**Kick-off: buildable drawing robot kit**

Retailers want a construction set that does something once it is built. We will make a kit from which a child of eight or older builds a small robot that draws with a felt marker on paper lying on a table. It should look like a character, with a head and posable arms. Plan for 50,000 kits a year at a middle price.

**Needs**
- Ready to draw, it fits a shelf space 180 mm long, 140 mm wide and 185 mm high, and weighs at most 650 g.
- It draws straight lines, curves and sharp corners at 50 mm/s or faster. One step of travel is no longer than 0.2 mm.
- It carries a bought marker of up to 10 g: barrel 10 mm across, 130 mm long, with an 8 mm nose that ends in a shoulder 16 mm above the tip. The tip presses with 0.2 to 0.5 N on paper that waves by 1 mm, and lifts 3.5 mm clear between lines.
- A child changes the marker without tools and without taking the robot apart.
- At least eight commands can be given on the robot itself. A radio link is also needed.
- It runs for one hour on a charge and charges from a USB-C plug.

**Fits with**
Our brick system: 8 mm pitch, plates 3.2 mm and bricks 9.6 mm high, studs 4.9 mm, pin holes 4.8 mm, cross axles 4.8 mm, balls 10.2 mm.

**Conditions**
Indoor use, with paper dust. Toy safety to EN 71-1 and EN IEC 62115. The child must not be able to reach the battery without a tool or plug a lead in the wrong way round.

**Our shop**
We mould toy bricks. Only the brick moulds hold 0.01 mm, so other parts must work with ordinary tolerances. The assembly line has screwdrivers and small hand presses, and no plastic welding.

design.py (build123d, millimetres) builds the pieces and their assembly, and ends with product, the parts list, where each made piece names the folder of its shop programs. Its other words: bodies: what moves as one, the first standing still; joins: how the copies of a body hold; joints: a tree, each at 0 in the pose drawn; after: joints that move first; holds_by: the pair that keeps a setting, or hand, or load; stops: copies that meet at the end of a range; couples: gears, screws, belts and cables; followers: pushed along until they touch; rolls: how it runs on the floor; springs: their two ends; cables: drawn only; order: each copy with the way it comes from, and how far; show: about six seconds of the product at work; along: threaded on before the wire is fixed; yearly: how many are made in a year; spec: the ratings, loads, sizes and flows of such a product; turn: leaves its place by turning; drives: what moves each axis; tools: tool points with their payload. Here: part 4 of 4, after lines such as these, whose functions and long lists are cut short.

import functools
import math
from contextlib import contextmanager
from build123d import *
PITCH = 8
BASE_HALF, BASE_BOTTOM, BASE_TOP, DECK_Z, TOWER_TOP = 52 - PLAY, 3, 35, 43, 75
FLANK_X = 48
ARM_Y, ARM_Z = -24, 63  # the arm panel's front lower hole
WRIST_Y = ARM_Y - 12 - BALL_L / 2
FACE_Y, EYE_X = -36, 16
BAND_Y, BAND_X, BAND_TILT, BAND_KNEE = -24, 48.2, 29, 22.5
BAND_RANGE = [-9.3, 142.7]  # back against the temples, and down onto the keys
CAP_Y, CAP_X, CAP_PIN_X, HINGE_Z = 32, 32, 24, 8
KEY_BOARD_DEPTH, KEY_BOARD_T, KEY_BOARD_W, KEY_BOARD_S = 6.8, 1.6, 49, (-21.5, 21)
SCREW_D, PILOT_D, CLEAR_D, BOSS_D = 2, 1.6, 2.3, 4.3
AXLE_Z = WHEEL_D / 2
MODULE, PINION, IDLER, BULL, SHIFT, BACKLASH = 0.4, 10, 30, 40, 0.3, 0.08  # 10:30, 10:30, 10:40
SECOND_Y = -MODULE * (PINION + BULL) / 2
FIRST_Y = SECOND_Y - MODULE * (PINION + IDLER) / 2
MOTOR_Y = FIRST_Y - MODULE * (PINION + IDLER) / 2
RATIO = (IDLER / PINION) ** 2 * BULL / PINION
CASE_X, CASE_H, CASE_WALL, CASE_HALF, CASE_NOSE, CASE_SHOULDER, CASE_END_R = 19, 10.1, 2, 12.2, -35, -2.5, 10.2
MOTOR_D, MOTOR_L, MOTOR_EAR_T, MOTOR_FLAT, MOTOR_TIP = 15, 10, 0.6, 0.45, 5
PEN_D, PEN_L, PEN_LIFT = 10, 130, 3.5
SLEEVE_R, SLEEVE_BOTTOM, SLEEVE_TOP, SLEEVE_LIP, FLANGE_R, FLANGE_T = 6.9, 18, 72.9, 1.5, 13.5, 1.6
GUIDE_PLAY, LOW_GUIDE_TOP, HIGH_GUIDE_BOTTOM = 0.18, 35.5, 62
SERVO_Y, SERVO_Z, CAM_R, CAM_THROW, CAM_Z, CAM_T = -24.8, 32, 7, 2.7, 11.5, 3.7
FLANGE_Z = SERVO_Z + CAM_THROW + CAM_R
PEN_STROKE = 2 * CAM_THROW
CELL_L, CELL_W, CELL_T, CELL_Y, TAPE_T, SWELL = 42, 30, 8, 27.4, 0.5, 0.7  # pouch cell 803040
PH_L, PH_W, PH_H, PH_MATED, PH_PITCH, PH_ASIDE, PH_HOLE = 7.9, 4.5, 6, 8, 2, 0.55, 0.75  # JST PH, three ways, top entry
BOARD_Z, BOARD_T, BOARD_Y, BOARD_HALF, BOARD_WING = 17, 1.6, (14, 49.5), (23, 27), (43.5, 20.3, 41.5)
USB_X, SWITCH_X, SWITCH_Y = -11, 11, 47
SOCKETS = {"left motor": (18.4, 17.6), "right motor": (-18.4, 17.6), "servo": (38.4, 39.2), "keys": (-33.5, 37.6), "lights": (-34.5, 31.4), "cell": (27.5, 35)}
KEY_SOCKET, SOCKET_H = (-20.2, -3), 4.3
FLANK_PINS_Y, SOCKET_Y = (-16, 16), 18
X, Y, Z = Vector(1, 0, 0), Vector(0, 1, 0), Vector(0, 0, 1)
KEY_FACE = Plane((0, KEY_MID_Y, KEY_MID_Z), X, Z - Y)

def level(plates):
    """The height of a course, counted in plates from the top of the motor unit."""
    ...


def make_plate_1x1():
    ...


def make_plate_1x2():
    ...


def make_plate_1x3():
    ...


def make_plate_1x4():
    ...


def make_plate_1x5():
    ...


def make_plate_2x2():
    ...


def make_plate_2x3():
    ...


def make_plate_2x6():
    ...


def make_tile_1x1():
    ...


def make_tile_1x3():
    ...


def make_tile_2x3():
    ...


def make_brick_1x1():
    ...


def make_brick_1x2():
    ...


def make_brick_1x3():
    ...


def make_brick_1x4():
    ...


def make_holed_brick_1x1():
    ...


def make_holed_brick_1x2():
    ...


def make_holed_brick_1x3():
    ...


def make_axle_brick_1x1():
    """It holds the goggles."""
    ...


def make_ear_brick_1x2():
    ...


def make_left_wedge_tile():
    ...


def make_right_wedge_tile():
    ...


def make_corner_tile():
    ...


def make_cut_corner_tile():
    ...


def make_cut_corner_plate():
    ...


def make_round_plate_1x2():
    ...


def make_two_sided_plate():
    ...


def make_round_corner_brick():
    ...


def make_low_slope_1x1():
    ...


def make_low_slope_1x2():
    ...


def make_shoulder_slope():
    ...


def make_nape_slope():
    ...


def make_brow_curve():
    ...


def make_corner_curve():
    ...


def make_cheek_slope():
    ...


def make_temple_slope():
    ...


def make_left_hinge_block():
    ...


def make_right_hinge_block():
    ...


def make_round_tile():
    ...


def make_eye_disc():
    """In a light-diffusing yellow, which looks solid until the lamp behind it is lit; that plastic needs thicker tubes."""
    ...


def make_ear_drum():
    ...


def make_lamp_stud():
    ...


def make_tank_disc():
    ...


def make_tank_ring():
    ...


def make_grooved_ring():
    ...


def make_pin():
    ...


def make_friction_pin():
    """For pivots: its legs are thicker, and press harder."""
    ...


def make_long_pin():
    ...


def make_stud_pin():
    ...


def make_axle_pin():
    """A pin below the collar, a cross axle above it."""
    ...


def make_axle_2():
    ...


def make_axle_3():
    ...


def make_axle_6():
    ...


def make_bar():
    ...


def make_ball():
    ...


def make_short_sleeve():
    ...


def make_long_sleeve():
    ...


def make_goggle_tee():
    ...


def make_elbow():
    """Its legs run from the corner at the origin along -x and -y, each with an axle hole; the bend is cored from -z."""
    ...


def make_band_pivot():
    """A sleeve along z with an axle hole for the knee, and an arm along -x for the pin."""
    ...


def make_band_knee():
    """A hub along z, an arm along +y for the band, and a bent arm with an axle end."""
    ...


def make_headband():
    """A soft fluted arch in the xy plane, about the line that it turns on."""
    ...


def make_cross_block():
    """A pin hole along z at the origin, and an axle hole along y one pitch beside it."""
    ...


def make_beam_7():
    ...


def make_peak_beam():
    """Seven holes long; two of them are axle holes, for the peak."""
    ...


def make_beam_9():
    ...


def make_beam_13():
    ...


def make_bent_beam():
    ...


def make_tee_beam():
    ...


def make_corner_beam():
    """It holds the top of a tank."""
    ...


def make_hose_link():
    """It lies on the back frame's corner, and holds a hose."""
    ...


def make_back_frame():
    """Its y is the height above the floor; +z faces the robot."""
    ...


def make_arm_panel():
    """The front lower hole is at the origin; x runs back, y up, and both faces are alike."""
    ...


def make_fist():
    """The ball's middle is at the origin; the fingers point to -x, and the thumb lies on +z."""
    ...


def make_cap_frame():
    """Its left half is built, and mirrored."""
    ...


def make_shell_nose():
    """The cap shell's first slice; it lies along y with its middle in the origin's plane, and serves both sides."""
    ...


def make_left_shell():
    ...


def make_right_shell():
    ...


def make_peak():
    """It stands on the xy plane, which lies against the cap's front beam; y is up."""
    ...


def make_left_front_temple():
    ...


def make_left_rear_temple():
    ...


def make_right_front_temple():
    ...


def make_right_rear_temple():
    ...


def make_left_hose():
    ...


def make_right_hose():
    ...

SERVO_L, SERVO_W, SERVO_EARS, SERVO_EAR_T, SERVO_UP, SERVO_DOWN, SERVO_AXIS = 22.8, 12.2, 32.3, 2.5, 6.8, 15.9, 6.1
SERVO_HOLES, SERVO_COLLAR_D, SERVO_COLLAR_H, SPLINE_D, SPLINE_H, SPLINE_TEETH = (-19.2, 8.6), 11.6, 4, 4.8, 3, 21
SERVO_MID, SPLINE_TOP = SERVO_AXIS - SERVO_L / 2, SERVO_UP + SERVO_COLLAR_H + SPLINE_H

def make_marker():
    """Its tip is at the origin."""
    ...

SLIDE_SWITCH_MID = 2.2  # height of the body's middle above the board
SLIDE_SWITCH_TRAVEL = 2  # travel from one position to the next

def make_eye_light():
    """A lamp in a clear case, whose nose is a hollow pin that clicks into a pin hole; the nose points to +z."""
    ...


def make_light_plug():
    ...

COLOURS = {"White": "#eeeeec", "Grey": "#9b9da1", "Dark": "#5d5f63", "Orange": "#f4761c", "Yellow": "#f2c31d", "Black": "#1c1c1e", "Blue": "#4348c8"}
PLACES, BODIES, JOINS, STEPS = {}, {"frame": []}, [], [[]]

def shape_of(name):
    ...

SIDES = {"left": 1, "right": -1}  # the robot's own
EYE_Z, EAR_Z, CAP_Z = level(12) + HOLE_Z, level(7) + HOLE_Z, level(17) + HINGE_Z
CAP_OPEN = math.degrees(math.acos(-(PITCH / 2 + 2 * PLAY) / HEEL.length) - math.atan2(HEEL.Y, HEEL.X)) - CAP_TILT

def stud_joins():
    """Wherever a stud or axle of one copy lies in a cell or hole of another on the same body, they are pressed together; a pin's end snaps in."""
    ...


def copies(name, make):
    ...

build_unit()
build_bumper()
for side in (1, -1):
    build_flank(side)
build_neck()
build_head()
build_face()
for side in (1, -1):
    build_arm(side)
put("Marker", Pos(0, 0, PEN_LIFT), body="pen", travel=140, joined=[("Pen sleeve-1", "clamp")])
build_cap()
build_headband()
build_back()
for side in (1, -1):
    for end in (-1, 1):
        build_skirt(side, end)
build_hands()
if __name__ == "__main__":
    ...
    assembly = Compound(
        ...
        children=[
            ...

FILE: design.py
            *copies("Dark plate 1x5", make_plate_1x5),  # Dark plate 1x5
            *copies("Dark plate 1x1", make_plate_1x1),  # Dark plate 1x1
            *copies("Dark plate 1x3", make_plate_1x3),  # Dark plate 1x3
            *copies("Grey low slope 1x1", make_low_slope_1x1),  # Grey low slope 1x1
            *copies("Grey low slope 1x2", make_low_slope_1x2),  # Grey low slope 1x2
            *copies("White bent beam", make_bent_beam),  # White bent beam
            *copies("Blue long pin", make_long_pin),  # Blue long pin
            *copies("White beam 13", make_beam_13),  # White beam 13
            *copies("White beam 9", make_beam_9),  # White beam 9
            *copies("Black long pin", make_long_pin),  # Black long pin
            *copies("White tee beam", make_tee_beam),  # White tee beam
            *copies("Blue pin", make_pin),  # Blue pin
            *copies("White cross block", make_cross_block),  # White cross block
            *copies("Black axle 2", make_axle_2),  # Black axle 2
            *copies("White plate 2x3", make_plate_2x3),  # White plate 2x3
            *copies("White plate 2x6", make_plate_2x6),  # White plate 2x6
            *copies("White plate 1x3", make_plate_1x3),  # White plate 1x3
            *copies("White plate 1x5", make_plate_1x5),  # White plate 1x5
            *copies("White brick 1x3", make_brick_1x3),  # White brick 1x3
            *copies("White cut corner plate", make_cut_corner_plate),  # White cut corner plate
            *copies("White plate 1x2", make_plate_1x2),  # White plate 1x2
            *copies("White round corner brick", make_round_corner_brick),  # White round corner brick
            *copies("Grey brick 1x1", make_brick_1x1),  # Grey brick 1x1
            *copies("White brick 1x2", make_brick_1x2),  # White brick 1x2
            *copies("Grey round plate 1x2", make_round_plate_1x2),  # Grey round plate 1x2
            *copies("Grey plate 1x2", make_plate_1x2),  # Grey plate 1x2
            *copies("Grey plate 1x3", make_plate_1x3),  # Grey plate 1x3
            *copies("White plate 1x4", make_plate_1x4),  # White plate 1x4
            *copies("White brick 1x4", make_brick_1x4),  # White brick 1x4
            *copies("White holed brick 1x1", make_holed_brick_1x1),  # White holed brick 1x1
            *copies("White axle brick 1x1", make_axle_brick_1x1),  # White axle brick 1x1
            *copies("White cheek slope", make_cheek_slope),  # White cheek slope
            *copies("White holed brick 1x2", make_holed_brick_1x2),  # White holed brick 1x2
            *copies("White ear brick 1x2", make_ear_brick_1x2),  # White ear brick 1x2
            *copies("White nape slope", make_nape_slope),  # White nape slope
            *copies("White brick 1x1", make_brick_1x1),  # White brick 1x1
            *copies("White plate 2x2", make_plate_2x2),  # White plate 2x2
            *copies("White plate 1x1", make_plate_1x1),  # White plate 1x1
            *copies("White holed brick 1x3", make_holed_brick_1x3),  # White holed brick 1x3
            *copies("Eye light", make_eye_light),  # Eye light
            *copies("White temple slope", make_temple_slope),  # White temple slope
            *copies("Light plug", make_light_plug),  # Light plug
            *copies("White tile 1x1", make_tile_1x1),  # White tile 1x1
            *copies("White shoulder slope", make_shoulder_slope),  # White shoulder slope
            *copies("White brow curve", make_brow_curve),  # White brow curve
            *copies("White tile 1x3", make_tile_1x3),  # White tile 1x3
            *copies("White stud pin", make_stud_pin),  # White stud pin
            *copies("Yellow eye disc", make_eye_disc),  # Yellow eye disc
            *copies("Yellow round tile", make_round_tile),  # Yellow round tile
            *copies("Orange ear drum", make_ear_drum),  # Orange ear drum
            *copies("Orange goggle tee", make_goggle_tee),  # Orange goggle tee
            *copies("Black axle 3", make_axle_3),  # Black axle 3
            *copies("Black axle 6", make_axle_6),  # Black axle 6
            *copies("Orange long sleeve", make_long_sleeve),  # Orange long sleeve
            *copies("Orange elbow", make_elbow),  # Orange elbow
            *copies("Orange short sleeve", make_short_sleeve),  # Orange short sleeve
            *copies("White arm panel", make_arm_panel),  # White arm panel
            *copies("Blue axle pin", make_axle_pin),  # Blue axle pin
            *copies("Blue axle 2", make_axle_2),  # Blue axle 2
            *copies("Black ball", make_ball),  # Black ball
            *copies("Marker", make_marker),  # Marker
            *copies("Orange cap frame", make_cap_frame),  # Orange cap frame
            *copies("Orange peak beam", make_peak_beam),  # Orange peak beam
            *copies("Orange peak", make_peak),  # Orange peak

            *copies("Black friction pin", make_friction_pin),  # Black friction pin
            *copies("White left hinge block", make_left_hinge_block),  # White left hinge block
            *copies("White right hinge block", make_right_hinge_block),  # White right hinge block
            *copies("Orange left shell", make_left_shell),  # Orange left shell
            *copies("Orange shell nose", make_shell_nose),  # Orange shell nose
            *copies("Dark bar", make_bar),  # Dark bar
            *copies("Yellow lamp stud", make_lamp_stud),  # Yellow lamp stud
            *copies("Grey left front temple", make_left_front_temple),  # Grey left front temple
            *copies("Grey left rear temple", make_left_rear_temple),  # Grey left rear temple
            *copies("Orange right shell", make_right_shell),  # Orange right shell
            *copies("Grey right front temple", make_right_front_temple),  # Grey right front temple
            *copies("Grey right rear temple", make_right_rear_temple),  # Grey right rear temple
            *copies("Grey band pivot", make_band_pivot),  # Grey band pivot
            *copies("Grey band knee", make_band_knee),  # Grey band knee
            *copies("Orange headband", make_headband),  # Orange headband
            *copies("Dark back frame", make_back_frame),  # Dark back frame
            *copies("Dark beam 7", make_beam_7),  # Dark beam 7
            *copies("Dark corner beam", make_corner_beam),  # Dark corner beam
            *copies("Grey tank ring", make_tank_ring),  # Grey tank ring
            *copies("Orange tank disc", make_tank_disc),  # Orange tank disc
            *copies("Grey elbow", make_elbow),  # Grey elbow
            *copies("Grey grooved ring", make_grooved_ring),  # Grey grooved ring
            *copies("Dark hose link", make_hose_link),  # Dark hose link
            *copies("Dark left hose", make_left_hose),  # Dark left hose
            *copies("Dark right hose", make_right_hose),  # Dark right hose
            *copies("Grey plate 1x4", make_plate_1x4),  # Grey plate 1x4
            *copies("Grey two sided plate", make_two_sided_plate),  # Grey two sided plate
            *copies("Grey plate 2x6", make_plate_2x6),  # Grey plate 2x6
            *copies("Grey corner curve", make_corner_curve),  # Grey corner curve
            *copies("Grey tile 2x3", make_tile_2x3),  # Grey tile 2x3
            *copies("Grey left wedge tile", make_left_wedge_tile),  # Grey left wedge tile
            *copies("Grey right wedge tile", make_right_wedge_tile),  # Grey right wedge tile
            *copies("Grey corner tile", make_corner_tile),  # Grey corner tile
            *copies("Grey cut corner tile", make_cut_corner_tile),  # Grey cut corner tile
            *copies("Orange fist", make_fist),  # Orange fist
        ]
    )

MOULDED = {
    "Lower shell": ("ABS", "#5d5f63 plastic"),
    "Upper shell": ("ABS", "#cfd0d1 plastic"),
    "Key panel": ("ABS", "#c4c5c8 plastic"),
    "Cell door": ("ABS", "#5d5f63 plastic"),
    "Key mat": ("silicone", "#58595c rubber"),
    "Light guide": ("PC", "clear"),
    "Gear case": ("acetal (POM)", "black plastic"),
    "Gear cover": ("acetal (POM)", "black plastic"),
    "Servo bracket": ("ABS", "black plastic"),
    "Wheel": ("ABS", "black plastic"),
    "Tyre": ("rubber NR", "black rubber"),
    **{name: ("acetal (POM)", "white plastic") for name in ("Front skid", "Rear skid", "Motor pinion", "Compound gear", "Output gear", "Pen sleeve", "Pen cam")},
}
OTHER_MADE = {"Wheel shaft": ("cold-heading steel C10C", "zinc steel"), "Pen spring": ("stainless steel 304", "stainless steel"), "Main board": ("FR4", "green"), "Key board": ("FR4", "green")}
STEPPER, SERVO = "permanent-magnet stepper motor 15 mm, 20 steps, 2 phases 30 ohm, 3.7 V, 1.2 mN m, ears 20 apart, shaft with a flat", "hobby servo micro 9 g, 3.3 to 6 V, 0.11 N m at 3.7 V"
SWITCH = "slide switch SPDT, 8.6 x 4.4, 2 mm travel, lever 4, right angle"
BOUGHT = {
    "Stepper stator": {"bought": STEPPER, "material": "steel and copper", "finish": "zinc steel", "grams": 7.5},
    "Stepper rotor": {"bought": STEPPER, "material": "ferrite on a steel shaft", "finish": "steel", "grams": 1.5},
    "Servo case": {"bought": SERVO, "material": "pa6, glass-filled", "finish": "blue plastic", "grams": 8.3},
    "Servo output": {"bought": SERVO, "material": "brass", "finish": "brass", "grams": 0.7, "threads": [{"male": False, "d": SCREW_D, "pitch": 0.4, "from": [0, 0, SPLINE_TOP], "to": [0, 0, SPLINE_TOP - SPLINE_H - 1]}]},
    "Slide switch body": {"bought": SWITCH, "material": "zinc steel", "finish": "zinc steel", "grams": 0.37},
    "Slide switch lever": {"bought": SWITCH, "material": "pom", "finish": "black plastic", "grams": 0.04},
    "Cell": {"bought": "lithium polymer pouch cell 803040, 3.7 V, 1000 mAh, 2 A, with protection board and thermistor", "material": "foil pouch, lithium polymer", "finish": "silver foil", "grams": 19},
    "Cell socket": {"bought": "JST B3B-PH-K keyed socket, 3 ways, 2 A", "material": "PA6", "finish": "white plastic", "grams": 0.2},
    "Cell plug": {"bought": "JST PHR-3 keyed plug, 3 ways, 2 A, on the cell's lead", "material": "PA6", "finish": "white plastic", "grams": 0.15},
    "Key pill": {"bought": "conductive carbon pill 4 x 0.5 for keypads, under 100 ohm", "material": "silicone, carbon-filled", "finish": "black rubber", "grams": 0.008},
    "Screw keeper": {"bought": "nylon retaining washer for M2, 4 x 0.5", "material": "PA6", "finish": "white plastic", "grams": 0.005},
    "Door insert": {"bought": "INSERT M2x4"},
    "Door screw": {"bought": "ISO7045 M2x6"},
    "Cell tape": {"bought": "double-sided foam tape 30 x 20 x 0.5", "material": "foam", "finish": "white foam", "grams": 0.1},
    "Marker": {"bought": "felt marker, 10 x 130", "material": "PP", "finish": "#2457b8 plastic", "grams": 7},
    "Eye light": {"bought": "LED light 3 V 20 mA, white, in a clear case that clicks into a pin hole, with lead", "material": "PC", "finish": "clear", "grams": 0.6},
    "Light socket": {"bought": "keyed snap-in panel socket, 4 ways, 2 mm pitch, with lead", "material": "PA6", "finish": "white plastic", "grams": 0.4},
    "Light plug": {"bought": "keyed plug, 4 ways, 2 mm pitch", "material": "PA6", "finish": "white plastic", "grams": 0.2},
    "Gear pin": {"bought": "ISO2338 1.5x10"},
    "Screw": {"bought": "TAPPING 2x6"},
    "Long screw": {"bought": "TAPPING 2x8"},
    "Cam screw": {"bought": "ISO7045 M2x4"},  # with a locking patch
}


def piece_entry(name):
    shape = shape_of(name)
    folder = shape.lower().replace(" ", "_")
    if name in BOUGHT:
        return BOUGHT[name]
    if shape.endswith("hose"):
        return {"bought": "corrugated tube 7 mm, PP, wall 0.5, with plain ends", "material": "PP", "finish": "#77797c plastic", "grams": 1.2, "flexible": True}
    springy = {"flexible": True} if shape in ("friction pin", "Pen sleeve") else {}  # only the pin's legs and the sleeve's jaws bend
    if shape == name:
        material, finish = {**MOULDED, **OTHER_MADE}[name]
        return {"folder": folder, "material": material, "finish": finish, **springy}
    if shape == "eye disc":
        return {"folder": folder, "material": "PC", "finish": COLOURS["Yellow"] + " plastic, light-diffusing"}
    material = "TPE" if shape == "headband" else "acetal (POM)" if shape.split()[-1] in ("pin", "ball", "bar") or shape.split()[:-1] == ["axle"] else "ABS"
    return {"folder": folder, "material": material, "finish": COLOURS[name.split()[0]] + " plastic", **springy}


def spindle(name, s, y):
    return {"name": name, "type": "hinge", "on": "frame", "moves": name, "at": [s * (CASE_X + CASE_H / 2), y, AXLE_Z], "axis": [1, 0, 0]}


def copy_on(body, piece):
    return next(copy for copy in BODIES[body] if copy.startswith(piece))


def gear_stages(hand):
    train = [("wheel", "Output gear", None), ("second gear", "Compound gear", BULL), ("first gear", "Compound gear", IDLER), ("rotor", "Motor pinion", IDLER)]
    return [{"follows": f"{hand} {b}", "drive": f"{hand} {a}", "ratio": -teeth / PINION, "between": [copy_on(f"{hand} {b}", q), copy_on(f"{hand} {a}", p)]} for (a, p, _), (b, q, teeth) in zip(train, train[1:])]


def near(piece, point):
    """The copy of a piece that lies nearest a point."""
    return f"{piece}-{1 + min(range(len(PLACES[piece])), key=lambda k: (PLACES[piece][k].position - Vector(point)).length)}"


def lead(d, colours, *stations, across=X):
    """Wires that run side by side through (point, direction) stations; a station's third entry is the way across them there."""
    through = lambda aside: [["frame", [round(v, 2) for v in Vector(point) + Vector((*row, across)[0]).normalized() * aside], [round(v, 3) for v in Vector(way).normalized()]] for point, way, *row in stations]
    return [{"d": d, "finish": colour + " plastic", "through": through(d * (k - (len(colours) - 1) / 2))} for k, colour in enumerate(colours)]


def socket(name, high=SOCKET_H):
    return (*SOCKETS[name], BOARD_Z + BOARD_T + high), -Z


def motor_lead(hand, s):
    x, y = s * (CASE_X - MOTOR_L / 2), MOTOR_Y - MOTOR_D / 2 - 1.8
    return lead(0.8, ("red", "blue", "yellow", "black"), ((x, y, AXLE_Z), -Y), ((x, y - 7, 25.5), Z), ((x, y, 33), Y), ((s * 18, -10, 33), Y), ((s * 21.5, 9, 32), Y), socket(f"{hand} motor"))


def eye_lead(s):
    return lead(0.8, ("red", "black"), ((s * 2, SOCKET_Y, TOWER_TOP + 3), Z), ((s * 9, 15, 96), (s * 0.3, -0.3, 1)), ((s * EYE_X, -5, 116), (0, -1, 0.4)), ((s * EYE_X, FACE_Y + PITCH + 5, EYE_Z), -Y))


PHASE_AMPS = 0.2 / 2.2  # the drivers chop at 0.2 V across 2.2 ohm
MOTOR_TORQUE, STAGE_YIELD = 0.0012 * PHASE_AMPS / (3.7 / 30), 0.9  # N m, pull-out at 400 steps a second
WHEEL_TORQUE = MOTOR_TORQUE * RATIO * STAGE_YIELD**3
PEN_DOWN = round(math.degrees(math.acos(1 - PEN_LIFT / CAM_THROW)))  # where the tip meets the paper

product = {
    "name": "Brick-built drawing robot",
    "yearly": 50000,
    "pieces": {name: piece_entry(name) for name in PLACES},
    "bodies": {**BODIES, "frame": []},
    "joins": JOINS + stud_joins(),
    "joints": [
        *[spindle(f"{hand} {name}", s, y) for hand, s in SIDES.items() for name, y in (("wheel", 0), ("second gear", SECOND_Y), ("first gear", FIRST_Y), ("rotor", MOTOR_Y))],
        {"name": "pen cam", "type": "hinge", "on": "frame", "moves": "cam", "at": [0, SERVO_Y + SPLINE_TOP - SPLINE_H, SERVO_Z], "axis": [0, 1, 0], "range": [0, 180]},
        {"name": "pen lift", "type": "slide", "on": "frame", "moves": "pen", "at": [0, 0, FLANGE_Z], "axis": [0, 0, 1], "range": [-PEN_STROKE, 0]},
        *[{"name": f"{hand} wrist", "type": "ball", "on": "frame", "moves": f"{hand} fist", "at": [s * FLANK_X, WRIST_Y, ARM_Z], "axis": [0, -1, 0], "range": {"tilt": [-25, 25], "lean": [-18.5, 25], "turn": [-180, 180]},
           "holds_by": [copy_on(f"{hand} fist", "Orange fist"), near("Black ball", (s * FLANK_X, WRIST_Y, ARM_Z))]} for hand, s in SIDES.items()],
        {"name": "headband", "type": "hinge", "on": "frame", "moves": "headband", "at": [0, BAND_Y, EYE_Z], "axis": [1, 0, 0], "range": BAND_RANGE, "holds_by": ["Grey band pivot-1", near("Black friction pin", (36, BAND_Y, EYE_Z))]},
        {"name": "cap", "type": "hinge", "on": "frame", "moves": "cap", "at": [0, CAP_Y, CAP_Z], "axis": [-1, 0, 0], "range": [0, round(CAP_OPEN, 1)], "after": {"headband": 20}, "holds_by": [near("Black friction pin", (28, CAP_Y, CAP_Z)), "White left hinge block-1"]},
        {"name": "power", "type": "slide", "on": "frame", "moves": "switch", "at": [SWITCH_X, SWITCH_Y, BOARD_Z + BOARD_T + SLIDE_SWITCH_MID], "axis": [-1, 0, 0], "range": [0, SLIDE_SWITCH_TRAVEL]},
    ],
    "stops": [
        {"joint": "cap", "at": 0, "between": ["Orange cap frame-1", near("White tile 1x1", (CAP_X, -24, level(20)))]},
        {"joint": "cap", "at": round(CAP_OPEN, 1), "between": ["Orange cap frame-1", "White left hinge block-1"]},
        {"joint": "headband", "at": BAND_RANGE[0], "between": ["Grey band knee-1", "Grey left front temple-1"]},
        {"joint": "headband", "at": BAND_RANGE[1], "between": ["Orange headband-1", "Key mat-1"]},
    ],
    "couples": [stage for hand in SIDES for stage in gear_stages(hand)],
    "followers": [{"joint": "pen lift", "between": ["Pen sleeve-1", "Pen cam-1"], "toward": -1}],
    "springs": [{"copy": "Pen spring-1", "from": ["frame", [0, 0, HIGH_GUIDE_BOTTOM]], "to": ["pen", [0, 0, FLANGE_Z + FLANGE_T]]}],
    "rolls": {"along": [0, -1, 0], "wheels": [["left wheel", "Tyre-1"], ["right wheel", "Tyre-2"]]},
    "drives": [
        *[{"joint": f"{hand} wheel", "by": [f"Stepper stator-{k}", f"Stepper rotor-{k}"], "rated": round(0.7 * WHEEL_TORQUE, 3), "peak": round(WHEEL_TORQUE, 3), "speed": 192} for k, hand in enumerate(SIDES, 1)],
        {"joint": "pen cam", "by": ["Servo case-1", "Servo output-1"], "rated": 0.036, "peak": 0.11, "speed": 400},
    ],
    "tools": [{"on": "Pen sleeve-1", "at": [0, 0, PEN_LIFT], "payload_kg": 0.01}],
    # Supply: the cell gives 3.7 V, 0.5 A in the mean and 1.6 A at most, through its protection board and a 2 A plug; the controller stops at 3.55 V. USB-C charges it at 5 V, 0.25 A.
    #   3.7 V, 1.35 A at most, behind a 1.5 A resettable fuse and the transistor that the slide switch turns on: the converter, and each stepper (2 x 0.09 A, 0.5 W)
    #     from its own DRV8833 dual bridge, which regulates the current, by a four-wire lead.
    #   5 V, 0.55 A at most, from an MT3608 step-up converter: the servo (0.52 A at a start or stall, through 2.2 ohm; pulses from the controller) by its three-wire lead;
    #     the two eye lights (11 mA each) through a transistor, the socket on the tower and their own leads.
    #   3.3 V, 0.1 A in the mean and 0.25 A at most, from an AP2112K ahead of the fuse: the radio controller, and by the six-way ribbon the key board with its nine keys and twelve lamps.
    #   The steppers count their steps and the servo has its own potentiometer: no encoder, brake or fan. The top left key ends a run; the slide switch cuts all drives.
    #   But for the cell's, the plugs at the boards are left out, and the wires end on their sockets
    "cables": [
        *[wire for hand, s in SIDES.items() for wire in motor_lead(hand, s) + eye_lead(s)],
        *lead(1, ("orange", "red", "brown"), ((0, SERVO_Y - 12, SERVO_Z + SERVO_AXIS), Z), ((4.2, -32.6, 43.2), (1, 1, 0.15), (1, -1, 0)), ((21, -15, 42), (0.3, 1, -0.1)), ((33, 27, 37.5), (0.3, 1, 0)), socket("servo", 8.5)),  # brown goes to the header's ground pin, next to the board's edge, and orange to its signal pin
        *lead(0.8, ("red", *["grey"] * 5), (KEY_FACE.from_local_coords((*KEY_SOCKET, -KEY_BOARD_DEPTH - KEY_BOARD_T - SOCKET_H)), Y - Z, Y + Z), ((-20, -15, 42), Y), ((-20.5, -5, 54), Z), ((-21, 3, 66), Y), ((-23, 10, 54), -Z), ((-30, 29, 34), (-0.3, 1, -0.2)), socket("keys"), across=-X),  # pin for pin: red joins pin 1 of both sockets
        *lead(0.8, ("red", "black") * 2, ((0, SOCKET_Y, TOWER_TOP - 6), -Z), ((-4, 28, 56), Y), ((-10, 38, 63), Z), ((-17, 28, 69), -Y), ((-28, 18, 54), -Z), ((-33, 24, 33), (-0.2, 0.6, -1)), socket("lights")),  # both have a loop, so that the shells part before they are unplugged
        *lead(1, ("red", "black", "yellow"), ((CELL_L / 2, 22, 7.4), X, Z), ((27, 26, 6), (0.25, 1, -0.25), (1, 0, 0.6)), ((SOCKETS["cell"][0], 31.1, 5.2), Y), ((*SOCKETS["cell"], BOARD_Z - PH_MATED), Z)),
    ],
    "spec": {
        "size": [117, 136, 165],
        "grams": 520,
        "volts": 3.7,
        "watts": 1.9,
        "run_hours": 1,
        "work": [{"drive": "pen cam", "by": "motor", "out": "pen lift", "travel": PEN_LIFT, "newtons": 0.5, "rated": 36}],
    },
    "order": STEPS[0],
    "show": [
        {"move": {"power": SLIDE_SWITCH_TRAVEL}, "seconds": 0.2},
        {"light": True, "seconds": 0.3},
        {"move": {"pen cam": PEN_DOWN}, "seconds": 0.5},
        {"move": {"roll": 90}, "seconds": 1.5, "steady": True},
        {"move": {"pen cam": 0}, "seconds": 0.5},
        {"move": {"roll": 120}, "seconds": 0.6},
        {"move": {"pen cam": PEN_DOWN}, "seconds": 0.5},
        {"move": {"roll": 210}, "seconds": 1.5, "steady": True},
        {"move": {"pen cam": 0}, "seconds": 0.5},
    ],
}
